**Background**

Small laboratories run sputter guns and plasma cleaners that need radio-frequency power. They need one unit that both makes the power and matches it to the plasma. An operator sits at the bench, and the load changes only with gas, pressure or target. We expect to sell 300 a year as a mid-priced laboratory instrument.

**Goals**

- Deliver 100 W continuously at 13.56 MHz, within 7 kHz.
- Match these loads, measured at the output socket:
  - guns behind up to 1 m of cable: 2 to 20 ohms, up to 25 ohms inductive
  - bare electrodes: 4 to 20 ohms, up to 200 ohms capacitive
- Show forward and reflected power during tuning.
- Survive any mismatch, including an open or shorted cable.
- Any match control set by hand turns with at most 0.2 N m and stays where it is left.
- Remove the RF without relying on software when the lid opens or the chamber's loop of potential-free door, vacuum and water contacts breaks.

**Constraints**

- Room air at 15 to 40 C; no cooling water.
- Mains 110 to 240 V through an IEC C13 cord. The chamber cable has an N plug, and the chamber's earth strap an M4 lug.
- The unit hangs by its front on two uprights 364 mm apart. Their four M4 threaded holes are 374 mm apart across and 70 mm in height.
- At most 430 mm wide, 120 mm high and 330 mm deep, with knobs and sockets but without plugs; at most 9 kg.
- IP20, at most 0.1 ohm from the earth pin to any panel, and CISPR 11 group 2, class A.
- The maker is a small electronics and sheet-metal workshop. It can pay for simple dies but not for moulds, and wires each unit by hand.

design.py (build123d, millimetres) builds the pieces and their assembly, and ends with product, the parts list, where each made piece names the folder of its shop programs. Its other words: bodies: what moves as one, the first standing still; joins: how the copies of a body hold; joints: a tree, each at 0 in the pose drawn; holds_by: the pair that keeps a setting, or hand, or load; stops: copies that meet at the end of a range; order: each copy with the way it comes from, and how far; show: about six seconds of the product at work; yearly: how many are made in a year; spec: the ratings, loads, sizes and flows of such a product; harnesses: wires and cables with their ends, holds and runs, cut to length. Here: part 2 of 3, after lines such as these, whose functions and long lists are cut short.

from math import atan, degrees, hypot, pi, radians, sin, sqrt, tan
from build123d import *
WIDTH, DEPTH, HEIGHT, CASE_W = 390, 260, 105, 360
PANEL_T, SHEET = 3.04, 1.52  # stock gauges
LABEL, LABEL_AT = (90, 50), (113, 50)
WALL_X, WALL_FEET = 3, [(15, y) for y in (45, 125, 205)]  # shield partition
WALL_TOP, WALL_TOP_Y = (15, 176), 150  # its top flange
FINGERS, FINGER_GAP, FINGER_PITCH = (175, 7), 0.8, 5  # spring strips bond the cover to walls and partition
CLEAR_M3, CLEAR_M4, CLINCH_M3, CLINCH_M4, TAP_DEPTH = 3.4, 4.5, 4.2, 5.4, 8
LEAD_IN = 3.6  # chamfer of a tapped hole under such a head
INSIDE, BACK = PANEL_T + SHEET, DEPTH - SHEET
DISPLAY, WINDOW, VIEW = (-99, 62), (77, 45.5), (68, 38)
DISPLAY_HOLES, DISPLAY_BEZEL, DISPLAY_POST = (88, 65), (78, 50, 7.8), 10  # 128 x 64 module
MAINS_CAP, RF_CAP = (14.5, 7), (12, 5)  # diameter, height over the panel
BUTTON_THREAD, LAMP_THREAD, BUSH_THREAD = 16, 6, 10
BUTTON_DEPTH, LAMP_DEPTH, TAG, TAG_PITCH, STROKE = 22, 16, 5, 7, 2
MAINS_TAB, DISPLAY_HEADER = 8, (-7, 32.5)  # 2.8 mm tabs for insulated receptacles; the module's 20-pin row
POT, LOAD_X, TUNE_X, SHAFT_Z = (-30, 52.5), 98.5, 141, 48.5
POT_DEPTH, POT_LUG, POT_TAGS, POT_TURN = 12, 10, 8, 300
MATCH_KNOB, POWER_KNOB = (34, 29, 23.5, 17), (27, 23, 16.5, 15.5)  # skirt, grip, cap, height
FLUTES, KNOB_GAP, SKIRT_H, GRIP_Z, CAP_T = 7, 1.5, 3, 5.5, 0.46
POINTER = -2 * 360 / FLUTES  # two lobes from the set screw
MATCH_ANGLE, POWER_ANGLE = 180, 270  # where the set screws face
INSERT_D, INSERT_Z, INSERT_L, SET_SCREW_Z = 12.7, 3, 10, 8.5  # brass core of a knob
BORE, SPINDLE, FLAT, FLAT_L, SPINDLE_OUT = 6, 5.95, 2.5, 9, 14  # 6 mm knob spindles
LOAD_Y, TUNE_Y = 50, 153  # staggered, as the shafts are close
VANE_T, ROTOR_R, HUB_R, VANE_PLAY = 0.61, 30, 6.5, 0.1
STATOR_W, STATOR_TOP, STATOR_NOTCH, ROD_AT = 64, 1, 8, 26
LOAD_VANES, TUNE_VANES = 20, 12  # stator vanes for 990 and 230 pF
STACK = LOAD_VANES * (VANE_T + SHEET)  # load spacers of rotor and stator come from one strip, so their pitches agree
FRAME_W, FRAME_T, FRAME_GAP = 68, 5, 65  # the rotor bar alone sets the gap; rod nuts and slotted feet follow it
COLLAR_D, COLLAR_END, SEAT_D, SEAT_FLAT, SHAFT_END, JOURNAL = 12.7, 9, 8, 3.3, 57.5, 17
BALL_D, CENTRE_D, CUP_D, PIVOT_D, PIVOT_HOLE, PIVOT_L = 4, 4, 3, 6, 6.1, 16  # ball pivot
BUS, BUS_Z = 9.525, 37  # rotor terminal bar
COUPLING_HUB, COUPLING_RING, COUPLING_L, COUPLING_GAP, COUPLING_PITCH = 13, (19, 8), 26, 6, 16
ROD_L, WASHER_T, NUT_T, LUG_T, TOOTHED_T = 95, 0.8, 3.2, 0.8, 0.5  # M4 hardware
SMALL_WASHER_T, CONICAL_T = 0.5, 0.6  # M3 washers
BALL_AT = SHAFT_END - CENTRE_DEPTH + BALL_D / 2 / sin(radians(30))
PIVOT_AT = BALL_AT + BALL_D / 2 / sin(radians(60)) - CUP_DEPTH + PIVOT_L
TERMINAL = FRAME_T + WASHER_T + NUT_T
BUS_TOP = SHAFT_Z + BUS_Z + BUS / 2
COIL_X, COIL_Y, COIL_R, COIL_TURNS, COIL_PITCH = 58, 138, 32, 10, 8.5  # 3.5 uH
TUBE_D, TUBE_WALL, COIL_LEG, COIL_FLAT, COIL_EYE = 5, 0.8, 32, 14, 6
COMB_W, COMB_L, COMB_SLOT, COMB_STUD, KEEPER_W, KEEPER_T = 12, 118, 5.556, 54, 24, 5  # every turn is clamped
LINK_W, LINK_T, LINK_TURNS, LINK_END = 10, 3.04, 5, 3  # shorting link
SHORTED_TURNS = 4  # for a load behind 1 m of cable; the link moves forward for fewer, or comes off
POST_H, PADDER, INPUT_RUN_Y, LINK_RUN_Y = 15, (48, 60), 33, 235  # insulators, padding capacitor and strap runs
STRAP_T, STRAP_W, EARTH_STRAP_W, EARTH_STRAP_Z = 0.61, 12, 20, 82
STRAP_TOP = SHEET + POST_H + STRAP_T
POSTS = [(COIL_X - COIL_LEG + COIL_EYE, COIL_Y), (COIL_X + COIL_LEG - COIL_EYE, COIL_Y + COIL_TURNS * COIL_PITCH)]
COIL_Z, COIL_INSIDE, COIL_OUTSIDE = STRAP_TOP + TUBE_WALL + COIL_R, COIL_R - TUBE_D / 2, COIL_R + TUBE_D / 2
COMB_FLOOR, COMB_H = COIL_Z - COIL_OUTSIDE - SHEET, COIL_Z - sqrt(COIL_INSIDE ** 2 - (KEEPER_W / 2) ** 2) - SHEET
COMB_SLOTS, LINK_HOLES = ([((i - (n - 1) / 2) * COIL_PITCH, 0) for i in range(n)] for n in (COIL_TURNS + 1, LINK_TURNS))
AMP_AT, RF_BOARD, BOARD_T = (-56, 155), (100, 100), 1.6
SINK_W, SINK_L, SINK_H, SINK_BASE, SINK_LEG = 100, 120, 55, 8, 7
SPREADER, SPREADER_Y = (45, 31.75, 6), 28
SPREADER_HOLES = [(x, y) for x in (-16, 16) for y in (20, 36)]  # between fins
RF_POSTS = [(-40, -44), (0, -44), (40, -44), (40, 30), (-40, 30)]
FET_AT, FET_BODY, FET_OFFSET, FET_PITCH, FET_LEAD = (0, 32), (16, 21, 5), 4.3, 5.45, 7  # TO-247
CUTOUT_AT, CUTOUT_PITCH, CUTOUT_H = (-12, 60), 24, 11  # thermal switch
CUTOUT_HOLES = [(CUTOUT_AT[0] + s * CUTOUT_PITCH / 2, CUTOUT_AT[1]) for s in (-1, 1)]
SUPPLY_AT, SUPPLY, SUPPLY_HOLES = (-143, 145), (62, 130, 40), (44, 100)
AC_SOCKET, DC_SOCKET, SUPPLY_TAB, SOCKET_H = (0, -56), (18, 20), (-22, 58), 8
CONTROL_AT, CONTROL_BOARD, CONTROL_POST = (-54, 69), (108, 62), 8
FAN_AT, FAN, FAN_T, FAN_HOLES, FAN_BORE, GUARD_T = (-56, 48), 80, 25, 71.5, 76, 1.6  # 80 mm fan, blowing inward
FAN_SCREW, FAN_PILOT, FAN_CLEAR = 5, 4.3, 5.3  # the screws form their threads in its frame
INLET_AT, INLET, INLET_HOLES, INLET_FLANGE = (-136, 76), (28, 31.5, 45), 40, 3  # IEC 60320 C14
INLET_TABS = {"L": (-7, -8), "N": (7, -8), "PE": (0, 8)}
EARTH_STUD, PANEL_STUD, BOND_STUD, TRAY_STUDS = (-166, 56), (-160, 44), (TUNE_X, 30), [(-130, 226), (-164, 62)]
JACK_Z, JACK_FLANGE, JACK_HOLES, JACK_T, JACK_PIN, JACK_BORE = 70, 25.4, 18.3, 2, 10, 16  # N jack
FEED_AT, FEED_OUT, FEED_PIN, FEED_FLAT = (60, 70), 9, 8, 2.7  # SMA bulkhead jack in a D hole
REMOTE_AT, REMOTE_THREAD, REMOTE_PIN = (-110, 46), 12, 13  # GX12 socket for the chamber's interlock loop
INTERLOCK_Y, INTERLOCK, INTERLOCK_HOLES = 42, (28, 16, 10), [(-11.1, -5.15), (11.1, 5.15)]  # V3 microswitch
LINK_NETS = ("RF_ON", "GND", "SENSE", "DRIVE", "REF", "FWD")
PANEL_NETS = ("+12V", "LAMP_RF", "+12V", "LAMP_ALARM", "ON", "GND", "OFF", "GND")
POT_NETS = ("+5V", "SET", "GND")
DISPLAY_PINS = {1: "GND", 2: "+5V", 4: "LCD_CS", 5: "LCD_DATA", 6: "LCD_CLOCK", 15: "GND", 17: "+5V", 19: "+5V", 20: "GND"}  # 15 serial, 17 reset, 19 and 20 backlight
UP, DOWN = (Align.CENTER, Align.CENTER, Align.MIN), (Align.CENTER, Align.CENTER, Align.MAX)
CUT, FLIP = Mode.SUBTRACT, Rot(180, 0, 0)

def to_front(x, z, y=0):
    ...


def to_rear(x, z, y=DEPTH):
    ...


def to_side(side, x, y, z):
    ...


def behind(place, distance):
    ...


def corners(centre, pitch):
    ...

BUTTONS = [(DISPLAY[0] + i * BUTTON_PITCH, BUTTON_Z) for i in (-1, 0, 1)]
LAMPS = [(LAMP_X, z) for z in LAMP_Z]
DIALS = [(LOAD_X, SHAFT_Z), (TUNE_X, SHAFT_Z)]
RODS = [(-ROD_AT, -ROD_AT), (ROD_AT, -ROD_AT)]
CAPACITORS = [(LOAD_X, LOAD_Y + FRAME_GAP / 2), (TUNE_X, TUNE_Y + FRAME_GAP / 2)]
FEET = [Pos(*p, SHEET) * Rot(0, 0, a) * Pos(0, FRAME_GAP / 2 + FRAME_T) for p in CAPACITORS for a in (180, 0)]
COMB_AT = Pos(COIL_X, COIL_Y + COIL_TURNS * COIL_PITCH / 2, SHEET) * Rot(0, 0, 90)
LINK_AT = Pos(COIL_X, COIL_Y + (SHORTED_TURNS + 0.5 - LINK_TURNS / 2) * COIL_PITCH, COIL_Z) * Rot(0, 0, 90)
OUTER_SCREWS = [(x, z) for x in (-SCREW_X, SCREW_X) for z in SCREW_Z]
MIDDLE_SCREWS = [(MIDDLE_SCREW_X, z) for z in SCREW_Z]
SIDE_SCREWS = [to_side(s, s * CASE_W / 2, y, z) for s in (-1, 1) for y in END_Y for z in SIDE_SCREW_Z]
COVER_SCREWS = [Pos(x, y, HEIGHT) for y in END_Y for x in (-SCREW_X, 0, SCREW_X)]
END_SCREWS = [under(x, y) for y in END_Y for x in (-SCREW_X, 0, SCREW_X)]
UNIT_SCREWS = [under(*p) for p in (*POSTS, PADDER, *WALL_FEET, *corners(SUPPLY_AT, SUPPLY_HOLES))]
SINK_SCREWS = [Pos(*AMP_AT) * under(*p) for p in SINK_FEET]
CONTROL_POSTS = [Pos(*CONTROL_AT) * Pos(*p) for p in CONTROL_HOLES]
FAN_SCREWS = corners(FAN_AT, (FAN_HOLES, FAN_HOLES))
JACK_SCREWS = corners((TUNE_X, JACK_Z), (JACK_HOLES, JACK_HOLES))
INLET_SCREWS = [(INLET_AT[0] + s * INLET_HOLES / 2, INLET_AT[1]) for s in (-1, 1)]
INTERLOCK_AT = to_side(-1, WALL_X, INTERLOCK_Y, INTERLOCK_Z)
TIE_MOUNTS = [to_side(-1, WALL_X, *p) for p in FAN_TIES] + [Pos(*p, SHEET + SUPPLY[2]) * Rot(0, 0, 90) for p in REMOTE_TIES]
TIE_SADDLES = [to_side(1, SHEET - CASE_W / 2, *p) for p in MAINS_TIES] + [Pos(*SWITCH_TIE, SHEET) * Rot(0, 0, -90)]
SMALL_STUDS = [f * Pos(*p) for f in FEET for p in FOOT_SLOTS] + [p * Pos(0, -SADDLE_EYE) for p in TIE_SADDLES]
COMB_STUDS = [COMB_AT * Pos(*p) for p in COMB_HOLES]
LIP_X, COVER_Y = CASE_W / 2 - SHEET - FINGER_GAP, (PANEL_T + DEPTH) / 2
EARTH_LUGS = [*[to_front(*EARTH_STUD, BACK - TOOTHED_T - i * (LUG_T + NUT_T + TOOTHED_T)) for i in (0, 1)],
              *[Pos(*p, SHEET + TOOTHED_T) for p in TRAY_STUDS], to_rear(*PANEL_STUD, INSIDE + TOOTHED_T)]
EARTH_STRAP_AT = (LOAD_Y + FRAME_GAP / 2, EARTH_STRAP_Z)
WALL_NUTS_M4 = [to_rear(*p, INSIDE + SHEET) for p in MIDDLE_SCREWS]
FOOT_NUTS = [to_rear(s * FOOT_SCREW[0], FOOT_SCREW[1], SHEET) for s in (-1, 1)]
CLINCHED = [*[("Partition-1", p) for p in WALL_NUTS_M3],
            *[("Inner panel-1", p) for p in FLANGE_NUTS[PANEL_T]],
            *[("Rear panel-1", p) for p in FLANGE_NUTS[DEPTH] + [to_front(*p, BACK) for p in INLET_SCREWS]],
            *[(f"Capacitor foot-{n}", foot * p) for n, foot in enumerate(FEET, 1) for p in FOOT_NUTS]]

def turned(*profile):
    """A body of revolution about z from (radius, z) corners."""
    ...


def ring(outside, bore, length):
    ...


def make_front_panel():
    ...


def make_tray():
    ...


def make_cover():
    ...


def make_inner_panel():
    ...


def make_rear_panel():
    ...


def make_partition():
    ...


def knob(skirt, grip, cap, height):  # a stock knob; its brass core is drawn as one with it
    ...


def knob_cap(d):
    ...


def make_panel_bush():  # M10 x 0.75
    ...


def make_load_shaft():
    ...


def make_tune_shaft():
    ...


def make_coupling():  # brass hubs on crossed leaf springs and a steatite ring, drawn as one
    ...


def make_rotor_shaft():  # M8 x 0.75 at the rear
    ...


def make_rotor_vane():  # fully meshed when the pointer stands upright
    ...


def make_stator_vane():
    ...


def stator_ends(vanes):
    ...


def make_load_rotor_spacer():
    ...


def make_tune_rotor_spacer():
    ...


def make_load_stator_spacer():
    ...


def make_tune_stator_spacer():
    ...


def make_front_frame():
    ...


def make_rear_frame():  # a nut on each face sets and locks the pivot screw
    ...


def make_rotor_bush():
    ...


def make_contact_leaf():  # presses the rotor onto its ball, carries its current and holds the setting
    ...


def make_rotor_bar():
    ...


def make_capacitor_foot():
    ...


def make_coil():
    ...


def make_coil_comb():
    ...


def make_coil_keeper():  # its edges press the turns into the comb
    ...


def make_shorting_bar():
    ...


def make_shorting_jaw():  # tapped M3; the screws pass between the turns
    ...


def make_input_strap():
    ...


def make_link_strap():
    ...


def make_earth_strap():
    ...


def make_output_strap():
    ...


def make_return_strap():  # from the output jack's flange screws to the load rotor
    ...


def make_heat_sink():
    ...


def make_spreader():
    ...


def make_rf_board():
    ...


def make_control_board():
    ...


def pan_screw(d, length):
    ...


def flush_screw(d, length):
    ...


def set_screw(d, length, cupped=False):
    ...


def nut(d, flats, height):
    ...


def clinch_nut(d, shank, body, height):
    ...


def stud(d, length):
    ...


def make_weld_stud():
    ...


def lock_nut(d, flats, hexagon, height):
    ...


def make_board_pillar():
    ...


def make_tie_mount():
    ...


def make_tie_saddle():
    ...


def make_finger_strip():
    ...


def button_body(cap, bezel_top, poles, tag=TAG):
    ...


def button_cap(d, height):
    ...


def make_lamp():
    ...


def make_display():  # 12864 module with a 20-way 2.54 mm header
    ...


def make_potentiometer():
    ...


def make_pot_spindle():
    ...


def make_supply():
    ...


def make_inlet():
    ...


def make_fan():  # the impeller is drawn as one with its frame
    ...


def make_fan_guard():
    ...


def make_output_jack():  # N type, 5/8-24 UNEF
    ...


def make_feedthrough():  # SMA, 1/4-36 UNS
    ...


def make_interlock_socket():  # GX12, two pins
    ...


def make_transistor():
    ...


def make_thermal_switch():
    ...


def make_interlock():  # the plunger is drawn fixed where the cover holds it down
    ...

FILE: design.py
def ceramic_post(d):
    with BuildPart() as post:
        add(turned((0, 0), (5, 0), (5, 1), (d / 2, 2), (d / 2, POST_H - 2), (5, POST_H - 1), (5, POST_H), (0, POST_H)))
        with Locations(FLIP, (0, 0, POST_H)):
            CounterSinkHole(1.5, LEAD_IN / 2, 6, 90)
    return post.part


def stacked(place, start, vanes, count):
    return [behind(place, start + i * STACK / vanes) for i in range(count)]


def rod_seats(frame, front, rear):
    """Where the washers of a capacitor's two rods lie, facing forward and backward in turn."""
    return [p for at in RODS for p in (behind(frame * Pos(*at), front), behind(frame * Pos(*at), rear) * FLIP)]


AMP = Pos(*AMP_AT, SHEET + SINK_H)
RF_TOP = AMP * Pos(0, 0, SPREADER[2] + BOARD_T)
DISPLAY_Y = PANEL_T + DISPLAY_POST

if __name__ == "__main__":
    load, tune = frames = [to_front(LOAD_X, SHAFT_Z, LOAD_Y), to_front(TUNE_X, SHAFT_Z, TUNE_Y)]
    load_rotor, tune_rotor = rotors = [f * Rot(0, 0, MATCH_ANGLE) for f in frames]
    rods = [f * Pos(*p) for f in frames for p in RODS]
    rod_faces = [p for f, vanes in zip(frames, (LOAD_VANES, TUNE_VANES))  # outside the frames, on the bare stator, inside the frames
                 for span in ((-FRAME_T, FRAME_GAP + FRAME_T), stator_ends(vanes), (FRAME_GAP, 0)) for p in rod_seats(f, *span)]
    frame_faces = [p for f in frames for p in (behind(f, -FRAME_T), behind(f, FRAME_GAP + FRAME_T) * Rot(0, 180, 0))]
    couplings = [behind(r, -JOURNAL - COUPLING_GAP / 2) for r in rotors]
    dials = [to_front(*p) * Rot(0, 0, MATCH_ANGLE) for p in DIALS] + [to_front(*POT) * Rot(0, 0, POWER_ANGLE)]
    knobs = [behind(p, -KNOB_GAP) for p in dials]
    bar_tops = [Pos(*p, BUS_TOP) for p in CAPACITORS]
    coil_eyes = [Pos(*p, STRAP_TOP + 2 * TUBE_WALL) for p in POSTS]
    strap_eyes = [Pos(*PADDER, STRAP_TOP), behind(bar_tops[0], -2 * STRAP_T), behind(bar_tops[1], -STRAP_T),
                  to_side(1, WALL_X + SHEET + STRAP_T, *EARTH_STRAP_AT)]
    link_eyes = [LINK_AT * Pos(*LINK_HOLES[i], COIL_OUTSIDE + LINK_T) for i in (-SHORTED_TURNS, -1)]
    jack_eyes = [to_front(*p, BACK - STRAP_T) for p in JACK_SCREWS]
    spreader_eyes = [*[RF_TOP * Pos(*p) for p in SPREADER_HOLES], AMP * Pos(*FET_AT, SPREADER[2] + FET_BODY[2])]
    on_flat = Pos(FLAT, 0) * Rot(0, 90, 0)
    rotor_vane, stator_vane = make_rotor_vane(), make_stator_vane()
    case_screw, screw_6, screw_8, screw_12 = flush_screw(3, 6), pan_screw(3, 6), pan_screw(3, 8), pan_screw(3, 12)
    nut_m4, washer, bush_nut = nut(4, 7, NUT_T), ring(9, 4.3, WASHER_T), nut(BUSH_THREAD, 14, 2)
    conical, fingers = ring(7, 3.2, CONICAL_T), make_finger_strip()

    assembly = Compound(children=[
        Location() * make_tray(),  # Tray-1
        Location() * make_cover(),  # Cover-1
        to_front(0, 0) * make_front_panel(),  # Front panel-1
        Location() * make_inner_panel(),  # Inner panel-1
        Location() * make_rear_panel(),  # Rear panel-1
        Location() * make_partition(),  # Partition-1
        *[to_side(s, s * LIP_X, COVER_Y, HEIGHT - 2 * SHEET - FINGERS[1] / 2) * fingers for s in (-1, 1)],  # Finger strip
        to_side(1, WALL_X + WALL_TOP[0] - 5, WALL_TOP_Y, HEIGHT - SHEET - FINGER_GAP) * Rot(-90, 0, 0) * fingers,  # Finger strip-3
        to_side(-1, -CASE_W / 2, *LABEL_AT) * Box(*LABEL, 0.1, align=UP),  # Label-1
        *[to_front(*p) for p in OUTER_SCREWS + MIDDLE_SCREWS] * flush_screw(4, 10),  # Panel screw
        *SIDE_SCREWS * case_screw,  # Side screw
        *COVER_SCREWS * case_screw,  # Cover screw
        *END_SCREWS * case_screw,  # Flange screw
        *UNIT_SCREWS * case_screw,  # Floor screw
        *SINK_SCREWS * flush_screw(3, 8),  # Sink screw
        *[to_rear(*p) * screw_6 for p in MIDDLE_SCREWS],  # Partition screw
        *[*WALL_NUTS_M4, *[to_rear(*p, INSIDE) for p in OUTER_SCREWS]] * clinch_nut(4, CLINCH_M4, 7.9, 2),  # Clinch nut M4
        *[p for _, p in CLINCHED] * clinch_nut(3, CLINCH_M3, 6.3, 1.5),  # Clinch nut M3

        to_front(*DISPLAY, DISPLAY_Y) * make_display(),  # Display-1
        *[to_rear(*p, PANEL_T) for p in corners(DISPLAY, DISPLAY_HOLES)] * ring(CLINCH_M3, 2.5, DISPLAY_POST),  # Display standoff
        *[to_rear(*p, DISPLAY_Y + BOARD_T) for p in corners(DISPLAY, DISPLAY_HOLES)] * pan_screw(2.5, 6),  # Display screw
        to_front(*LAMPS[0]) * make_lamp(),  # RF lamp-1
        to_front(*LAMPS[1]) * make_lamp(),  # Alarm lamp-1
        *[to_rear(*p, INSIDE) for p in LAMPS] * nut(LAMP_THREAD, 8, 2),  # Lamp nut
        to_front(*BUTTONS[0]) * button_body(MAINS_CAP, 17, 2, MAINS_TAB),  # Mains switch-1
        to_front(*BUTTONS[0]) * button_cap(*MAINS_CAP),  # Mains button-1
        to_front(*BUTTONS[1]) * button_body(RF_CAP, 14, 1),  # On switch-1
        to_front(*BUTTONS[1]) * button_cap(*RF_CAP),  # On button-1
        to_front(*BUTTONS[2]) * button_body(RF_CAP, 14, 1),  # Off switch-1
        to_front(*BUTTONS[2]) * button_cap(*RF_CAP),  # Off button-1
        *[to_rear(*p, INSIDE) for p in BUTTONS] * nut(BUTTON_THREAD, 19, 3),  # Switch nut
        to_front(*POT, INSIDE) * make_potentiometer(),  # Potentiometer-1
        behind(dials[2], INSIDE) * make_pot_spindle(),  # Pot spindle-1
        *[to_front(*p) for p in DIALS] * make_panel_bush(),  # Panel bush
        *[*[to_rear(*p, INSIDE) for p in DIALS], to_front(*POT)] * bush_nut,  # Bush nut
        *knobs[:2] * knob(*MATCH_KNOB),  # Match knob
        knobs[2] * knob(*POWER_KNOB),  # Power knob-1
        *[behind(k, -MATCH_KNOB[3]) for k in knobs[:2]] * knob_cap(MATCH_KNOB[2]),  # Match knob cap
        behind(knobs[2], -POWER_KNOB[3]) * knob_cap(POWER_KNOB[2]),  # Power knob cap-1
        *[behind(behind(k, -SET_SCREW_Z) * on_flat, -6) for k in knobs] * set_screw(3, 6),  # Knob screw

        behind(dials[0], -SPINDLE_OUT) * make_load_shaft(),  # Load shaft-1
        behind(dials[1], -SPINDLE_OUT) * make_tune_shaft(),  # Tune shaft-1
        *couplings * make_coupling(),  # Coupling
        *[behind(behind(c, s * COUPLING_PITCH / 2) * on_flat, -4) for c in couplings for s in (-1, 1)] * set_screw(3, 4),  # Coupling screw
        *rotors * make_rotor_shaft(),  # Rotor shaft
        *stacked(load_rotor, COLLAR_END + VANE_T, LOAD_VANES, LOAD_VANES + 1) * rotor_vane,  # Rotor vane
        *stacked(tune_rotor, COLLAR_END + VANE_T, TUNE_VANES, TUNE_VANES + 1) * rotor_vane,  # Rotor vane
        *stacked(load_rotor, COLLAR_END + STACK / LOAD_VANES, LOAD_VANES, LOAD_VANES) * make_load_rotor_spacer(),  # Load rotor spacer
        *stacked(tune_rotor, COLLAR_END + STACK / TUNE_VANES, TUNE_VANES, TUNE_VANES) * make_tune_rotor_spacer(),  # Tune rotor spacer
        *[behind(r, COLLAR_END + STACK + VANE_T) * FLIP for r in rotors] * nut(SEAT_D, 13, 4),  # Rotor nut
        *stacked(load, stator_ends(LOAD_VANES)[0] + VANE_T, LOAD_VANES, LOAD_VANES) * stator_vane,  # Stator vane
        *stacked(tune, stator_ends(TUNE_VANES)[0] + VANE_T, TUNE_VANES, TUNE_VANES) * stator_vane,  # Stator vane
        *[p * Pos(*r) for p in stacked(load, stator_ends(LOAD_VANES)[0], LOAD_VANES, LOAD_VANES)[1:] for r in RODS] * make_load_stator_spacer(),  # Load stator spacer
        *[p * Pos(*r) for p in stacked(tune, stator_ends(TUNE_VANES)[0], TUNE_VANES, TUNE_VANES)[1:] for r in RODS] * make_tune_stator_spacer(),  # Tune stator spacer
        *[behind(r, (FRAME_GAP - ROD_L) / 2) for r in rods] * Cylinder(2, ROD_L, align=DOWN),  # Stator rod
        *rod_faces * washer,  # Rod washer
        *[behind(p, -WASHER_T) * nut_m4 for p in rod_faces],  # Rod nut
        *[behind(rod_faces[i], -WASHER_T - NUT_T - t) * nut_m4 for i, t in ((0, STRAP_T + LUG_T), (13, STRAP_T))],  # Terminal nut
        *frames * make_front_frame(),  # Front frame
        *[behind(f, FRAME_GAP + FRAME_T) for f in frames] * make_rear_frame(),  # Rear frame
        *frames * make_rotor_bush(),  # Rotor bush
        *frames * make_contact_leaf(),  # Contact leaf
        *[f * Pos(0, BUS_Z) for f in frames] * make_rotor_bar(),  # Rotor bar
        *[f * Pos(0, BUS_Z) * screw_12 for f in frame_faces],  # Bar screw
        *[behind(f, BALL_AT) for f in frames] * Sphere(BALL_D / 2),  # Pivot ball
        *[behind(f, PIVOT_AT) * FLIP for f in frames] * set_screw(PIVOT_D, PIVOT_L, cupped=True),  # Pivot screw
        *[*frame_faces[1::2], *[behind(f, FRAME_GAP) for f in frames]] * nut(PIVOT_D, 10, 3),  # Pivot nut
        *FEET * make_capacitor_foot(),  # Capacitor foot
        *[behind(f * p, SHEET + FRAME_T) * FLIP for f in FEET for p in FOOT_NUTS] * screw_8,  # Foot screw
        *[behind(p, SHEET) for p in SMALL_STUDS] * stud(3, 10),  # Tray stud
        *[behind(p, -SHEET) for p in SMALL_STUDS] * ring(7, 3.2, SMALL_WASHER_T),  # Stud washer
        *[behind(p, -SHEET - SMALL_WASHER_T) for p in SMALL_STUDS] * lock_nut(3, 5.5, 2.4, 4),  # Stud nut

        Pos(COIL_X, COIL_Y, STRAP_TOP + TUBE_WALL) * make_coil(),  # Coil-1
        *[Pos(*p, SHEET) for p in POSTS] * ceramic_post(12),  # Insulator
        *coil_eyes * conical,  # Coil washer
        *[behind(p, -CONICAL_T) * screw_8 for p in coil_eyes],  # Coil screw
        COMB_AT * make_coil_comb(),  # Coil comb-1
        behind(COMB_AT, -COMB_H) * make_coil_keeper(),  # Coil keeper-1
        *[behind(p, SHEET) for p in COMB_STUDS] * stud(4, 35),  # Comb stud
        *[behind(p, -COMB_H - KEEPER_T) * washer for p in COMB_STUDS],  # Comb washer
        *[behind(p, -COMB_H - KEEPER_T - WASHER_T) for p in COMB_STUDS] * lock_nut(4, 7, NUT_T, 5),  # Comb nut
        behind(LINK_AT, -COIL_OUTSIDE) * make_shorting_bar(),  # Shorting bar-1
        behind(LINK_AT, LINK_T - sqrt(COIL_INSIDE ** 2 - (LINK_W / 2) ** 2)) * make_shorting_jaw(),  # Shorting jaw-1
        *link_eyes * conical,  # Shorting washer
        *[behind(p, -CONICAL_T) for p in link_eyes] * pan_screw(3, 16),  # Shorting screw
        Pos(*PADDER, SHEET) * ceramic_post(20),  # Padding capacitor-1
        Location() * make_input_strap(),  # Input strap-1
        Location() * make_link_strap(),  # Link strap-1
        bar_tops[0] * Rot(0, 0, 180) * make_earth_strap(),  # Earth strap-1
        bar_tops[1] * Rot(0, 0, 90) * make_output_strap(),  # Output strap-1
        Location() * make_return_strap(),  # Return strap-1
        *strap_eyes * conical,  # Strap washer
        *[behind(p, -CONICAL_T) * screw_6 for p in strap_eyes],  # Strap screw
        to_rear(TUNE_X, JACK_Z) * make_output_jack(),  # Output jack-1
        *[to_rear(*p, DEPTH + JACK_T) * screw_8 for p in JACK_SCREWS],  # Jack screw
        *jack_eyes * conical,  # Jack washer
        *[behind(p, -CONICAL_T) for p in jack_eyes] * nut(3, 5.5, 2.4),  # Jack nut
        to_side(-1, WALL_X, *FEED_AT) * make_feedthrough(),  # Feedthrough-1
        to_side(-1, WALL_X, *FEED_AT) * nut(6.35, 8, 1.6),  # Feedthrough nut-1

        behind(AMP, SINK_H) * make_heat_sink(),  # Heat sink-1
        AMP * make_spreader(),  # Spreader-1
        behind(RF_TOP, BOARD_T) * make_rf_board(),  # RF board-1
        *[AMP * Pos(*p) for p in RF_POSTS] * make_board_pillar(),  # Board pillar
        *[RF_TOP * Pos(*p) * pan_screw(3, 5) for p in RF_POSTS],  # RF board screw
        *spreader_eyes * conical,  # Spreader washer
        *[behind(p, -CONICAL_T) for p in spreader_eyes] * pan_screw(3, 16),  # Spreader screw
        AMP * Pos(*FET_AT, SPREADER[2]) * make_transistor(),  # Transistor-1
        AMP * Pos(*CUTOUT_AT) * make_thermal_switch(),  # Thermal switch-1
        *[AMP * Pos(*p, 0.6) * screw_6 for p in CUTOUT_HOLES],  # Thermal switch screw

        Pos(*CONTROL_AT, CONTROL_POST) * make_control_board(),  # Control board-1
        *CONTROL_POSTS * ring(CLINCH_M3, 3, CONTROL_POST),  # Board standoff
        *[behind(p, -CONTROL_POST - BOARD_T) * screw_6 for p in CONTROL_POSTS],  # Control board screw
        Pos(*SUPPLY_AT, SHEET) * make_supply(),  # Power supply-1
        to_rear(*INLET_AT) * make_inlet(),  # Mains inlet-1
        *[to_rear(*p, DEPTH + INLET_FLANGE) * screw_8 for p in INLET_SCREWS],  # Inlet screw
        *[to_front(*EARTH_STUD, DEPTH), to_rear(*BOND_STUD, BACK), *[Pos(*p) for p in TRAY_STUDS]] * stud(4, 16),  # Earth stud
        to_rear(*PANEL_STUD, PANEL_T) * make_weld_stud(),  # Panel stud-1
        *[*[behind(p, TOOTHED_T) for p in EARTH_LUGS], to_rear(*BOND_STUD)] * ring(8, 4.3, TOOTHED_T),  # Toothed washer
        *[*[behind(p, -LUG_T) for p in EARTH_LUGS], to_rear(*BOND_STUD, DEPTH + TOOTHED_T)] * nut_m4,  # Earth nut
        to_rear(*FAN_AT, BACK - FAN_T) * make_fan(),  # Fan-1
        to_rear(*FAN_AT) * make_fan_guard(),  # Fan guard-1
        *[to_rear(*p, DEPTH + GUARD_T) for p in FAN_SCREWS] * pan_screw(FAN_SCREW, 12),  # Fan screw
        INTERLOCK_AT * make_interlock(),  # Cover interlock-1
        *[INTERLOCK_AT * Pos(*p, INTERLOCK[2]) for p in INTERLOCK_HOLES] * pan_screw(3, 16),  # Interlock screw
        *[INTERLOCK_AT * Pos(*p, -SHEET) * FLIP for p in INTERLOCK_HOLES] * lock_nut(3, 5.5, 2.4, 4),  # Interlock nut
        to_rear(*REMOTE_AT) * make_interlock_socket(),  # Interlock socket-1
        to_front(*REMOTE_AT, BACK) * nut(REMOTE_THREAD, 15, 3),  # Socket nut-1
        *TIE_MOUNTS * make_tie_mount(),  # Tie mount
        *TIE_SADDLES * make_tie_saddle(),  # Tie saddle
    ])


def copies(name, count, first=1):
    return [f"{name}-{first + i}" for i in range(count)]


def made(material, finish, *names, **more):
    return {n: {"folder": n.lower().replace(" ", "_"), "material": material, "finish": finish, **more} for n in names}


def bought(what, *names, **more):
    return {n: {"bought": what, **more} for n in names}


def thread(male, d, pitch, start, end, at=(0, 0)):
    return {"male": male, "d": d, "pitch": pitch, "from": [*at, start], "to": [*at, end]}


def cross_threads(outside, *heights):
    return [{"male": False, "d": 3, "pitch": 0.5, "from": [outside / 2, 0, z], "to": [BORE / 2, 0, z]} for z in heights]


FRONT, REAR, LEFT, RIGHT, ABOVE, BELOW = [0, -1, 0], [0, 1, 0], [-1, 0, 0], [1, 0, 0], [0, 0, 1], [0, 0, -1]


def put(way, travel, *lots):
    """One step for each copy or list of copies."""
    return [{"put": [lot] if isinstance(lot, str) else lot, "from": way, "travel": travel} for lot in lots]


def group(name, first, *steps):
    return {"group": name, "steps": [{"put": [first]}, *[s for some in steps for s in some]]}


def clinched(sheet):
    return [put(spot(Rot(*p.orientation), 0, 0, 1), 5, f"Clinch nut M3-{n}")[0] for n, (name, p) in enumerate(CLINCHED, 1) if name == sheet]


def rotor_stack(kind, n, vanes, before):
    plates = copies("Rotor vane", vanes + 1, before + n)
    return [c for pair in zip(plates, copies(f"{kind} rotor spacer", vanes) + [f"Rotor nut-{n}"]) for c in pair]


def rotor_body(kind, n, vanes, before):
    return [*[f"{name}-{n}" for name in ("Rotor shaft", "Coupling", "Match knob", "Match knob cap", "Knob screw")],
            f"{kind} shaft-1", *copies("Coupling screw", 2, 2 * n - 1), *rotor_stack(kind, n, vanes, before)]


def washered(name, fastener, count=1, first=1):
    return copies(f"{name} washer", count, first), copies(f"{name} {fastener}", count, first)


def capacitor_steps(kind, n, vanes, before):
    plates = copies("Stator vane", vanes, before + 1)
    stack = [c for i, plate in enumerate(plates[1:]) for c in (copies(f"{kind} stator spacer", 2, 2 * i + 1), plate)]
    outer_front, outer_rear, stack_front, stack_rear, inner_rear, inner_front = (
        [[f"Rod {name}-{12 * (n - 1) + seat + rod}" for rod in (0, 2)] for name in ("washer", "nut")] for seat in (1, 2, 5, 6, 9, 10))
    return [
        group(f"{kind} rotor", f"Rotor shaft-{n}", put(REAR, 55, *rotor_stack(kind, n, vanes, before))),
        group(f"{kind} stator", plates[0], put(REAR, 80, copies("Stator rod", 2, 2 * n - 1), *stack, *stack_rear),
              put(FRONT, 30, *stack_front, *inner_front[::-1]), put(REAR, 30, *inner_rear[::-1])),
        *[group(f"foot {i}", f"Capacitor foot-{i}", clinched(f"Capacitor foot-{i}")) for i in (2 * n - 1, 2 * n)],
        group(f"{kind} bearing", f"Front frame-{n}", put(REAR, 10, f"Rotor bush-{n}"), put(FRONT, 10, f"@foot {2 * n - 1}"),
              put(REAR, 15, copies("Foot screw", 2, 4 * n - 3))),
        group(f"{kind} capacitor", f"Rear frame-{n}", put(REAR, 10, f"@foot {2 * n}"),
              put(FRONT, 30, copies("Foot screw", 2, 4 * n - 1), f"Pivot nut-{n + 2}", f"@{kind} stator"),
              put(ABOVE, 80, f"@{kind} rotor", f"Rotor bar-{n}"),
              put(REAR, 25, f"Bar screw-{2 * n}", *outer_rear, f"Pivot ball-{n}", f"Pivot screw-{n}", f"Pivot nut-{n}"),
              put(FRONT, 30, f"Contact leaf-{n}", f"@{kind} bearing", f"Bar screw-{2 * n - 1}", *outer_front, f"Coupling-{n}", f"{kind} shaft-1"),
              put(LEFT, 10, copies("Coupling screw", 2, 2 * n - 1)))]


def spot(place, *offset):
    return [round(v, 2) for v in (place * Pos(*offset)).position]


def socket(board, ref, **more):
    return {"board": f"{board} board-1", "ref": ref, "after": IN_CASE, **more}


def end(copy, by, at, out, **more):
    return {"on": copy, "by": by, "at": at, "out": out, **more}


def tags(copy, by, out, pins, **more):
    return end(copy, by, [sum(v) / len(pins) for v in zip(*pins.values())], out, pins=pins, **more)


def switch_tags(name, n):
    x, z = BUTTONS[n]
    return end(f"{name} switch-1", "solder", [x, BUTTON_DEPTH + TAG, z], REAR, row=RIGHT, pitch=TAG_PITCH)


def ties(name, places, *numbers):
    return {f"t{n}": {"tie": f"{name}-{n}", "at": spot(places[n - 1], 0, 0, 7.5), "along": FRONT, "after": IN_CASE} for n in numbers}


def straight(nets, a, b, pins=range(1, 7)):
    rails, colours = {"+5V": "red", "GND": "black"}, ("grey", "pink", "yellow", "orange", "white", "violet")
    return [[net, f"{a}.{i + 1}", f"{b}.{pin}", f"AWG26 {rails.get(net) or colours[i]}", 0.15] for i, (net, pin) in enumerate(zip(nets, pins))]


SUPPLY_TOP = Pos(*SUPPLY_AT, SHEET + SUPPLY[2])
INLET_PINS = {net: [INLET_AT[0] + x, DEPTH - INLET[2] - 2, INLET_AT[1] + z] for net, (x, z) in INLET_TABS.items()}
MAINS_PINS = {net: [x, BUTTON_DEPTH + 2, z] for net, (x, z) in zip(("L", "L_SW", "N", "N_SW"), corners(BUTTONS[0], (TAG_PITCH, TAG_PITCH)))}
EARTH_WIRE = "1 mm2 green-yellow"
ON_PANEL, IN_CASE = "Bush nut-3", "Earth nut-2"  # the controls get their leads on the bench, and are plugged once the case stands
HARNESSES = [
    {"name": "Earth", "after": "Earth nut-1",
     "ends": {"inlet": end("Mains inlet-1", "spade 6.3", INLET_PINS["PE"], FRONT),
              "stud": end("Earth stud-1", "ring M4", spot(EARTH_LUGS[0], 0, 0), ABOVE, row=FRONT)},
     "runs": [["inlet", 115, [-152, 185, 88], [-166, 215, 88], "stud"]],
     "wires": [["PE", "inlet.1", "stud.1", EARTH_WIRE]]},
    {"name": "Bonding", "after": "Earth nut-3",
     "ends": {"supply": end("Power supply-1", "spade 6.3", spot(SUPPLY_TOP, *SUPPLY_TAB, 2), ABOVE),
              "stud": end("Earth stud-1", "ring M4", spot(EARTH_LUGS[1], 0, 0), BELOW, row=FRONT, after=IN_CASE),
              "tray": end("Earth stud-3", "ring M4", spot(EARTH_LUGS[2], 0, 0), LEFT, row=ABOVE)},
     "runs": [["stud", 70, "tray"], ["supply", 100, [-165, 215, 66], [-164, 224, 30], "tray"]],
     "wires": [["PE", "stud.1", "tray.1", EARTH_WIRE], ["PE", "tray.1", "supply.1", EARTH_WIRE]]},
    {"name": "Panel earth", "after": "Earth nut-5",
     "ends": {"panel": end("Panel stud-1", "ring M4", spot(EARTH_LUGS[4], 0, 0), BELOW, row=REAR),
              "tray": end("Earth stud-4", "ring M4", spot(EARTH_LUGS[3], 0, 0), FRONT, row=ABOVE, after="Earth nut-4")},
     "runs": [["panel", 60, "tray"]],
     "wires": [["PE", "panel.1", "tray.1", EARTH_WIRE]]},
    {"name": "Mains", "after": IN_CASE,  # insulated receptacles that also grip the wires' insulation
     "ends": {"inlet": tags("Mains inlet-1", "spade 6.3", FRONT, {net: INLET_PINS[net] for net in "LN"}),
              "switch": tags("Mains switch-1", "spade 2.8", REAR, MAINS_PINS),
              "supply": end("Power supply-1", "JST VH 3", spot(SUPPLY_TOP, *AC_SOCKET, SOCKET_H), ABOVE, row=RIGHT)},
     "holds": ties("Tie saddle", TIE_SADDLES, 1, 2, 3),
     "runs": [["inlet", 70, "t1"], {"via": ["t1", 68, "t2", 95, [-160, 68, 48], [-140, 72, 22], "t3"], "cover": "sleeve"}, ["t3", 26, "switch"],
              {"via": ["t3", 100, [-128, 72, 25], [-132, 68, 62], "supply"], "cover": "sleeve"}],
     "wires": [["L", "inlet.L", "switch.L", "0.75 mm2 brown", 2], ["N", "inlet.N", "switch.N", "0.75 mm2 blue", 2],
               ["L_SW", "switch.L_SW", "supply.1", "0.75 mm2 brown", 2], ["N_SW", "switch.N_SW", "supply.3", "0.75 mm2 blue", 2]]},
    {"name": "48 V", "after": IN_CASE,
     "ends": {"supply": end("Power supply-1", "JST VH 4", spot(SUPPLY_TOP, *DC_SOCKET, SOCKET_H), ABOVE, row=REAR),
              "amp": socket("RF", "J1"), "control": socket("Control", "J1"),
              "cutout": tags("Thermal switch-1", "spade 4.8", ABOVE, {p: spot(AMP * Pos(*CUTOUT_AT), x, 0, CUTOUT_H + 2) for p, x in (("1", -5), ("2", 5))})},
     "holds": {"split": {"at": [-118, 182, 82], "along": REAR}, "fork": {"at": [-104, 208, 94], "along": RIGHT}},
     "runs": [["control", 140, [-108, 92, 62], [-116, 130, 78], "split", 35, "fork", 45, "cutout"], ["supply", 37, "split"], ["fork", 22, "amp"]],
     "wires": [["+48V", "supply.1", "control.3", "AWG18 red", 3.6], ["GND", "supply.2", "control.1", "AWG20 black", 0.2],
               ["GND", "supply.3", "amp.2", "AWG18 black", 3.4], ["+48V_AMP", "control.4", "cutout.2", "AWG18 orange", 3.4],
               ["+48V", "cutout.1", "amp.1", "AWG18 red", 3.4]]},
    {"name": "Link", "after": IN_CASE,
     "ends": {"control": socket("Control", "J3"), "amp": socket("RF", "J2")},
     "runs": [["control", 85, [-79, 93, 72], "amp"]],
     "wires": straight(LINK_NETS, "control", "amp")},
    {"name": "Display", "after": IN_CASE,
     "ends": {"control": socket("Control", "J4"),
              "display": end("Display-1", "KK 20", spot(to_front(*DISPLAY, DISPLAY_Y), *DISPLAY_HEADER, -BOARD_T - SOCKET_H), REAR, row=RIGHT)},
     "runs": [["control", 100, "display"]],
     "wires": straight(DISPLAY_PINS.values(), "control", "display", DISPLAY_PINS)},
    {"name": "Panel", "after": ON_PANEL,
     "ends": {"control": socket("Control", "J5"), "on": switch_tags("On", 1), "off": switch_tags("Off", 2),
              **{n: end(f"{n} lamp-1", "lead", [x, LAMP_DEPTH, z], REAR, row=RIGHT, pitch=2.5) for n, (x, z) in zip(("RF", "Alarm"), LAMPS)}},
     "holds": {"lamps": {"at": [-135, 36, 76], "along": LEFT}},
     "runs": [["control", 50, "on"], ["control", 38, "off"], ["control", 115, [-84, 40, 70], "lamps", 30, "RF"], ["lamps", 34, "Alarm"]],
     "wires": [[net, f"control.{i + 1}", f"{('RF', 'Alarm', 'on', 'off')[i // 2]}.{i % 2 + 1}", f"AWG26 {('red', 'black')[i % 2]}", 0.01]
               for i, net in enumerate(PANEL_NETS)]},
    {"name": "Set point", "after": ON_PANEL,
     "ends": {"control": socket("Control", "J6"),
              "pot": end("Potentiometer-1", "solder", spot(to_front(*POT, INSIDE), 0, -POT_TAGS, -POT_DEPTH - TAG), REAR, row=LEFT, pitch=TAG_PITCH)},
     "runs": [["control", 50, "pot"]],
     "wires": straight(POT_NETS, "control", "pot")},
    {"name": "Interlock", "after": "Interlock screw-2",
     "ends": {"control": socket("Control", "J7"),
              "switch": end("Cover interlock-1", "solder", spot(INTERLOCK_AT, 0, -INTERLOCK[1] / 2 - TAG, INTERLOCK[2] / 2), BELOW, row=REAR, pitch=TAG_PITCH)},
     "runs": [{"via": ["control", 70, "switch"], "cover": "twisted"}],
     "wires": straight(("LOOP", "LID"), "control", "switch")},
    {"name": "Chamber interlock", "after": "Socket nut-1",  # the chamber's door, vacuum and water switches close this loop
     "ends": {"control": socket("Control", "J9"),
              "rear": end("Interlock socket-1", "solder", spot(to_rear(*REMOTE_AT), 0, 0, -REMOTE_PIN), FRONT, row=RIGHT, pitch=4)},
     "holds": ties("Tie mount", TIE_MOUNTS, 3, 4),
     "runs": [{"via": ["rear", 60, "t3", 80, [-113, 165, 49], "t4", 62, "control"], "cover": "twisted"}],
     "wires": [["LID", "control.1", "rear.1", "AWG26 pink", 0.04], ["RELAY", "control.3", "rear.2", "AWG26 white", 0.04]]},
    {"name": "Fan", "after": IN_CASE,
     "ends": {"control": socket("Control", "J2"), "fan": end("Fan-1", "lead", spot(to_front(*FAN_AT, BACK - FAN_T), 26, 36), FRONT, row=RIGHT, pitch=1.5)},
     "holds": ties("Tie mount", TIE_MOUNTS, 1, 2),
     "runs": [{"via": ["fan", 45, "t1", 97, "t2", 90, "control"], "cover": "twisted"}],
     "wires": [["+12V", "control.1", "fan.1", "AWG26 red", 0.5], ["GND", "control.2", "fan.2", "AWG26 black", 0.5]]},
    {"name": "RF feed", "after": IN_CASE,
     "ends": {"amp": socket("RF", "J3", amps=2), "wall": end("Feedthrough-1", "SMA", [WALL_X - FEED_OUT, *FEED_AT], LEFT, amps=2)},
     "runs": [["amp", 40, "wall"]],
     "cables": [{"kind": "RG316 PTFE coax", "d": 2.5, "from": "amp", "to": "wall", "amps": 1.4}]},
    {"name": "Match input", "after": "Terminal nut-1",
     "ends": {"wall": end("Feedthrough-1", "solder", [WALL_X + FEED_PIN, *FEED_AT], RIGHT),
              "stator": end("Stator rod-1", "ring M4", [LOAD_X - ROD_AT, LOAD_Y - TERMINAL - STRAP_T, SHAFT_Z - ROD_AT], LEFT, row=FRONT)},
     "runs": [["wall", 80, "stator"]],
     "wires": [["RF", "wall.1", "stator.1", "AWG16 PTFE white", 1.4]]},
]

LOAD, TUNE = ("Load", 1, LOAD_VANES, 0), ("Tune", 2, TUNE_VANES, LOAD_VANES)
KNOBS = [["Match knob-1", "Match knob cap-1"], ["Match knob-2", "Match knob cap-2"], ["Power knob-1", "Power knob cap-1"]]
GREY, BLACK = "#b6bcb9 paint", "black plastic"
SWITCH_THREAD, BUSH_NUT = [thread(True, BUTTON_THREAD, 1, 0, -12)], [thread(False, BUSH_THREAD, 0.75, 0, 2)]
MAINS_SWITCH = "latching push switch 16 mm, two poles, 250 V 5 A"
ON_SWITCH, OFF_SWITCH = (f"momentary push switch 16 mm with spring return, {c}" for c in ("green", "amber"))
POTENTIOMETER = "potentiometer 24 mm 10k linear, 6 mm spindle"
LARGE_KNOB, SMALL_KNOB = (f"fluted bakelite knob {k[0]} mm, aluminium cap, brass core for 6 mm" for k in (MATCH_KNOB, POWER_KNOB))

product = {
    "name": "100 W RF generator with manual match",
    "yearly": 300,
    "pieces": {
        **made("galvanised steel DX51D", GREY, "Tray", "Cover", "Inner panel", "Rear panel"),  # masked seams and earth faces keep their zinc
        **made("steel DC01", "zinc steel", "Capacitor foot"),
        **made("aluminium 5052-H32", GREY, "Front panel"),
        **made("aluminium 5052-H32", "aluminium", "Partition", "Rotor vane", "Stator vane", "Load rotor spacer", "Load stator spacer"),
        **made("aluminium 6061-T6", "aluminium", "Tune rotor spacer", "Tune stator spacer"),
        **made("aluminium 6063-T6", "aluminium", "Heat sink"),
        **made("brass C360", "brass", "Panel bush", "Rotor shaft", "Rotor bar"),
        **made("brass C260", "silver", "Shorting bar", "Shorting jaw"),
        **made("phosphor bronze", "bronze", "Rotor bush"),
        **made("phosphor bronze", "silver", "Contact leaf", flexible=True),  # spring temper
        **made("stainless steel 303", "stainless steel", "Load shaft", "Tune shaft"),
        **made("PTFE", "white plastic", "Coil comb"),
        **made("G10 laminate", "#b9c48a plastic", "Front frame", "Rear frame", "Coil keeper"),
        **made("copper", "silver", "Coil", "Input strap", "Link strap", "Earth strap", "Output strap", "Return strap"),
        **made("copper", "copper", "Spreader"),
        **made("FR4", "green plastic", "RF board", "Control board"),
        **bought("DIN965 M4x10 countersunk screw, cross recess", "Panel screw", finish="stainless steel", threads=[thread(True, 4, 0.7, -2.2, -10)]),
        **bought("DIN965 M3x6 countersunk screw, cross recess", "Side screw", "Cover screw", "Flange screw", "Floor screw", finish="stainless steel",
                 threads=[thread(True, 3, 0.5, -1.65, -6)]),
        **bought("DIN965 M3x8 countersunk screw, cross recess", "Sink screw", finish="stainless steel", threads=[thread(True, 3, 0.5, -1.65, -8)]),
        **bought("ISO7045 M2.5x6", "Display screw"),
        **bought("ISO7045 M3x5", "RF board screw"),
        **bought("ISO7045 M3x6", "Partition screw", "Strap screw", "Thermal switch screw", "Control board screw"),
        **bought("ISO7045 M3x8", "Foot screw", "Inlet screw", "Coil screw", "Jack screw"),
        **bought("ISO7045 M3x12", "Bar screw"),
        **bought("ISO7045 M3x16", "Spreader screw", "Interlock screw"),
        **bought("ISO7045 M3x16", "Shorting screw", material="brass", finish="brass"),
        **bought("thread-forming fan screw 5 x 12, cross recess", "Fan screw", finish="zinc steel", threads=[thread(True, FAN_SCREW, -1.6, 0, -12)]),
        **bought("ISO4026 M3x6", "Knob screw"),
        **bought("ISO4026 M3x4", "Coupling screw"),
        **bought("ISO4029 M6x16 cup-point set screw", "Pivot screw", finish="blackened steel", threads=[thread(True, 6, 1, 0, -PIVOT_L)]),
        **bought("ISO4032 M4", "Earth nut"),
        **bought("ISO10511 M4", "Comb nut"),
        **bought("ISO10511 M3", "Interlock nut", "Stud nut"),

        **bought("ISO4032 M3", "Jack nut"),
        **bought("ISO7089 M3", "Stud washer"),
        **bought("ISO7089 M4", "Comb washer"),
        **bought("DIN6796 M3 conical spring washer", *[f"{n} washer" for n in ("Coil", "Strap", "Shorting", "Jack", "Spreader")],
                 material="stainless spring steel 301", finish="stainless steel"),  # drawn flattened
        **bought("ISO4032 M4", "Rod nut", "Terminal nut", material="brass", finish="brass"),
        **bought("ISO7089 M4", "Rod washer", material="brass", finish="brass"),
        **bought("DIN6798 A M4 toothed lock washer", "Toothed washer", material="spring steel", finish="zinc steel"),  # drawn flattened and without teeth
        **bought(f"ROD M4x{ROD_L}", "Stator rod", material="brass", finish="brass"),
        **bought("ISO4035 M8x0.75", "Rotor nut", material="brass", finish="brass"),  # an extra-fine nut with this standard's outside
        **bought("ISO4035 M6", "Pivot nut"),
        **bought("BALL 4", "Pivot ball"),
        **bought("CLINCH M3", "Clinch nut M3"),
        **bought("CLINCH M4", "Clinch nut M4"),
        **bought("STANDOFF M2.5x10", "Display standoff"),
        **bought("STANDOFF M3x8", "Board standoff"),
        **bought("STUD M3x10", "Tray stud"),
        **bought("STUD M4x16", "Earth stud"),
        **bought("STUD M4x35", "Comb stud", finish="stainless steel"),
        **bought("ISO13918 PT M4x10 weld stud", "Panel stud", material="aluminium 5052-H32", finish="aluminium",
                 threads=[thread(True, 4, 0.7, 10, 1.4)]),
        **bought("hexagon pillar M3 x 6, male-female", "Board pillar", material="brass", finish="brass",
                 threads=[thread(True, 3, 0.5, 0, -6), thread(False, 3, 0.5, 6, 1)]),
        **bought("panel nut M16 x 1", "Switch nut", material="brass", finish="nickel", threads=[thread(False, BUTTON_THREAD, 1, 0, 3)]),
        **bought("panel nut M10 x 0.75", "Bush nut", material="brass", finish="nickel", threads=BUSH_NUT),
        **bought("panel nut M6 x 0.5", "Lamp nut", material="brass", finish="nickel", threads=[thread(False, LAMP_THREAD, 0.5, 0, 2)]),
        **bought("panel nut 1/4-36", "Feedthrough nut", material="brass", finish="gold", threads=[thread(False, 6.35, 0.706, 0, 1.6)]),
        **bought(MAINS_SWITCH, "Mains switch", finish="chrome", grams=16, threads=SWITCH_THREAD),
        **bought(MAINS_SWITCH, "Mains button", finish="#d23a30 plastic", grams=2),
        **bought(ON_SWITCH, "On switch", finish=BLACK, grams=6, threads=SWITCH_THREAD),
        **bought(ON_SWITCH, "On button", finish="#12a074 plastic", grams=1),
        **bought(OFF_SWITCH, "Off switch", finish=BLACK, grams=6, threads=SWITCH_THREAD),
        **bought(OFF_SWITCH, "Off button", finish="#dc8a12 plastic", grams=1),
        **bought("panel LED indicator 6 mm, green, 12 V 10 mA", "RF lamp", finish="#2f6b38 plastic", grams=2, threads=[thread(True, LAMP_THREAD, 0.5, 0, -10)]),
        **bought("panel LED indicator 6 mm, red, 12 V 10 mA", "Alarm lamp", finish="#702a34 plastic", grams=2, threads=[thread(True, LAMP_THREAD, 0.5, 0, -10)]),
        **bought(POTENTIOMETER, "Potentiometer", finish="zinc steel", grams=20, threads=[thread(True, BUSH_THREAD, 0.75, 0, 8)]),
        **bought(POTENTIOMETER, "Pot spindle", finish="nickel", grams=4),
        **bought(LARGE_KNOB, "Match knob", material="bakelite", finish=BLACK, grams=20, threads=cross_threads(INSERT_D, SET_SCREW_Z)),
        **bought(SMALL_KNOB, "Power knob", material="bakelite", finish=BLACK, grams=14, threads=cross_threads(INSERT_D, SET_SCREW_Z)),
        **bought(LARGE_KNOB, "Match knob cap", finish="aluminium", grams=0.5),
        **bought(SMALL_KNOB, "Power knob cap", finish="aluminium", grams=0.3),
        **bought("flexible insulated shaft coupling 6 mm, steatite with brass hubs, 4 kV", "Coupling", finish="white plastic", grams=20,
                 threads=cross_threads(COUPLING_HUB, -COUPLING_PITCH / 2, COUPLING_PITCH / 2)),
        **bought("graphic LCD module 128 x 64, ST7920, contrast trimmer, blue, 5 V 0.4 W", "Display", finish="#4a4c86 plastic", grams=75),
        **bought("enclosed switch-mode power supply, 100-240 V to 48 V 300 W, 94% efficient", "Power supply", finish="aluminium", grams=450,
                 threads=[thread(False, 3, 0.5, 0, 6, p) for p in corners((0, 0), SUPPLY_HOLES)]),
        **bought("IEC C14 inlet with mains filter and fuse 5 x 20 T4A, 250 V", "Mains inlet", finish=BLACK, grams=60),
        **bought("axial fan 80 x 25, 12 V 6 W, 110 m3/h", "Fan", finish=BLACK, grams=80),
        **bought("wire finger guard 80 mm", "Fan guard", material="steel", finish="chrome", grams=18),
        **bought("N jack 50 ohm, 25.4 mm flange, PTFE insulator", "Output jack", material="brass", finish="nickel", grams=32,
                 threads=[thread(True, 15.88, 1.058, 16.5, 6)]),
        **bought("SMA bulkhead jack 50 ohm, solder cup", "Feedthrough", material="brass", finish="gold", grams=3,
                 threads=[thread(True, 6.35, 0.706, 0, FEED_OUT)]),
        **bought("RF LDMOS transistor, TO-247, source on the tab, 50 V", "Transistor", finish=BLACK, grams=6),
        **bought("bimetal thermal switch, opens at 65 C, 48 V DC 5 A", "Thermal switch", finish=BLACK, grams=6),
        **bought("microswitch V3, pin plunger, normally open", "Cover interlock", finish=BLACK, grams=6),
        **bought("GX12 panel socket, 2 pins", "Interlock socket", material="brass", finish="nickel", grams=6, threads=[thread(True, REMOTE_THREAD, 1, 0, -8)]),
        **bought("panel nut M12 x 1", "Socket nut", material="brass", finish="nickel", threads=[thread(False, REMOTE_THREAD, 1, 0, 3)]),
        **bought("ceramic doorknob capacitor 200 pF 5 kV, M3 ends", "Padding capacitor", finish="#b5482f paint", grams=18,
                 threads=[thread(False, 3, 0.5, 0, 6), thread(False, 3, 0.5, POST_H, POST_H - 6)]),
        **bought("steatite standoff insulator 12 x 15, M3 ends", "Insulator", finish="white plastic", grams=5,
                 threads=[thread(False, 3, 0.5, 0, 6), thread(False, 3, 0.5, POST_H, POST_H - 6)]),
        **bought("self-adhesive cable tie mount 19 x 19", "Tie mount", material="PA6", finish="white plastic", grams=1),
        **bought("screw-fixed cable tie saddle, M3", "Tie saddle", material="PA6", finish="white plastic", grams=1),
        **bought("self-adhesive low-profile EMI finger strip 7 mm", "Finger strip", material="beryllium copper", finish="nickel", flexible=True),
        **bought("self-adhesive polyester label 90 x 50", "Label", material="PET", finish="#c4c9cb plastic", grams=1),
    },
    "bodies": {
        "case": ["Tray-1"],
        "load rotor": rotor_body(*LOAD),
        "tune rotor": rotor_body(*TUNE),
        "power knob": ["Pot spindle-1", *KNOBS[2], "Knob screw-3"],
        **{f"{n.lower()} button": [f"{n} button-1"] for n in ("Mains", "On", "Off")},
    },
    "joins": [
        *[[f"Clinch nut M3-{n}", sheet, "press"] for n, (sheet, _) in enumerate(CLINCHED, 1)],
        *[[c, "Partition-1", "press"] for c in copies("Clinch nut M4", 2)],
        *[[c, "Inner panel-1", "press"] for c in copies("Clinch nut M4", 4, 3) + copies("Display standoff", 4)],
        *[[c, "Tray-1", "press"] for c in copies("Earth stud", 2, 3) + copies("Board standoff", 6) + copies("Tray stud", 11) + copies("Comb stud", 2)],
        *[[c, "Rear panel-1", "press"] for c in copies("Earth stud", 2)],
        *[[f"Rotor bush-{n}", f"Front frame-{n}", "press"] for n in (1, 2)],
        ["Label-1", "Tray-1", "glue"],
        *[[c, "Cover-1", "glue"] for c in copies("Finger strip", 2)],
        *[[c, "Power supply-1", "glue"] for c in copies("Tie mount", 2, 3)],
        *[[c, "Partition-1", "glue"] for c in ("Finger strip-3", *copies("Tie mount", 2))],
        ["Panel stud-1", "Front panel-1", "weld"],  # a capacitor-discharge weld under the flange, with no seam
        ["Transistor-1", "RF board-1", "solder"],
        ["Output strap-1", "Output jack-1", "solder"],
    ],
    "joints": [
        *[{"name": k, "type": "hinge", "on": "case", "moves": f"{k} rotor", "at": [x, y, SHAFT_Z], "axis": REAR,
           "holds_by": [f"Contact leaf-{n}", f"Rotor shaft-{n}"]} for k, n, x, y in (("load", 1, LOAD_X, LOAD_Y), ("tune", 2, TUNE_X, TUNE_Y))],
        {"name": "power", "type": "hinge", "on": "case", "moves": "power knob", "at": [POT[0], 0, POT[1]], "axis": REAR,
         "range": [round(POWER_ANGLE + POINTER - 90 + s * POT_TURN / 2) for s in (-1, 1)], "holds_by": ["Potentiometer-1", "Pot spindle-1"]},
        *[{"name": k, "type": "slide", "on": "case", "moves": f"{k} button", "at": [x, 0, z], "axis": REAR, "range": [0, STROKE]}
          for k, (x, z) in zip(("mains", "on", "off"), BUTTONS)],  # all spring back, the mains button only at its second push
    ],
    "stops": [{"joint": n.lower(), "at": STROKE, "between": [f"{n} button-1", f"{n} switch-1"]} for n in ("Mains", "On", "Off")],
    "harnesses": HARNESSES,
    "order": [
        # Clinch parts and studs go into the case sheets before these are coated
        # The inner pivot nuts are held by hand until their screws are in
        # The rod nuts centre each stator in its rotor, and the interlock is set once the end panels are on
        *capacitor_steps(*LOAD), *capacitor_steps(*TUNE),
        group("shield", "Partition-1", clinched("Partition-1"), put(REAR, 10, copies("Clinch nut M4", 2)), put(RIGHT, 15, "Feedthrough-1"),
              put(LEFT, 20, "Feedthrough nut-1", "Cover interlock-1", copies("Interlock screw", 2), copies("Tie mount", 2)),
              put(RIGHT, 25, copies("Interlock nut", 2), "Earth strap-1", *washered("Strap", "screw", first=4)), put(ABOVE, 10, "Finger strip-3")),
        group("amplifier", "Heat sink-1",  # the thermal grease under spreader, transistor and switch is not drawn
              put(ABOVE, 25, copies("Board pillar", 5), "Spreader-1", "RF board-1", copies("RF board screw", 5), "Transistor-1",
                  *washered("Spreader", "screw", 5), "Thermal switch-1", copies("Thermal switch screw", 2))),
        group("rear", "Rear panel-1", clinched("Rear panel-1"), put(REAR, 30, "Interlock socket-1"), put(FRONT, 30, "Socket nut-1", "Earth stud-2", "Fan-1"),
              put(REAR, 60, "Earth stud-1", "Toothed washer-6", "Earth nut-6", "Fan guard-1", copies("Fan screw", 4), "Mains inlet-1",
                  copies("Inlet screw", 2), "Output jack-1", copies("Jack screw", 4)),
              put(FRONT, 25, "Return strap-1", *washered("Jack", "nut", 4), "Toothed washer-1", "Earth nut-1", "Toothed washer-2", "Output strap-1")),
        group("lid", "Cover-1", put(LEFT, 10, "Finger strip-1"), put(RIGHT, 10, "Finger strip-2")),
        group("fascia", "Front panel-1", put(REAR, 10, "Panel stud-1")),
        group("front", "Inner panel-1", clinched("Inner panel-1"), put(REAR, 10, copies("Clinch nut M4", 4, 3)),
              put(FRONT, 35, copies("Display standoff", 4), "@fascia", copies("Panel screw", 4), ["RF lamp-1", "Alarm lamp-1"],
                  *[[f"{n} switch-1", f"{n} button-1"] for n in ("Mains", "On", "Off")], copies("Panel bush", 2)),
              put(REAR, 30, "Toothed washer-5", "Earth nut-5", copies("Lamp nut", 2), copies("Switch nut", 3), copies("Bush nut", 2),
                  ["Potentiometer-1", "Pot spindle-1"], "Display-1", copies("Display screw", 4)),
              put(FRONT, 20, "Bush nut-3")),
        {"put": ["Tray-1"]},
        *put(BELOW, 40, copies("Board standoff", 6), copies("Earth stud", 2, 3), copies("Comb stud", 2), [*copies("Tray stud", 8), "Tray stud-11"]),
        *put(LEFT, 15, copies("Tray stud", 2, 9)),
        *put(RIGHT, 15, copies("Tie saddle", 2), *washered("Stud", "nut", 2, 9)),
        *put(ABOVE, 110, "Tie saddle-3", *washered("Stud", "nut", first=11), "Control board-1", copies("Control board screw", 6)),
        *put(ABOVE, 110, "@Load capacitor", "@Tune capacitor", *washered("Stud", "nut", 8), [*copies("Insulator", 2), "Padding capacitor-1"]),
        *put(BELOW, 15, copies("Floor screw", 3)),
        {"put": ["Input strap-1"], "path": [[0, -8, 0], [0, 0, 100]]},
        {"put": ["Link strap-1"], "path": [[0, 8, 0], [0, 0, 100]]},
        *put(REAR, 8, "Terminal nut-2"),
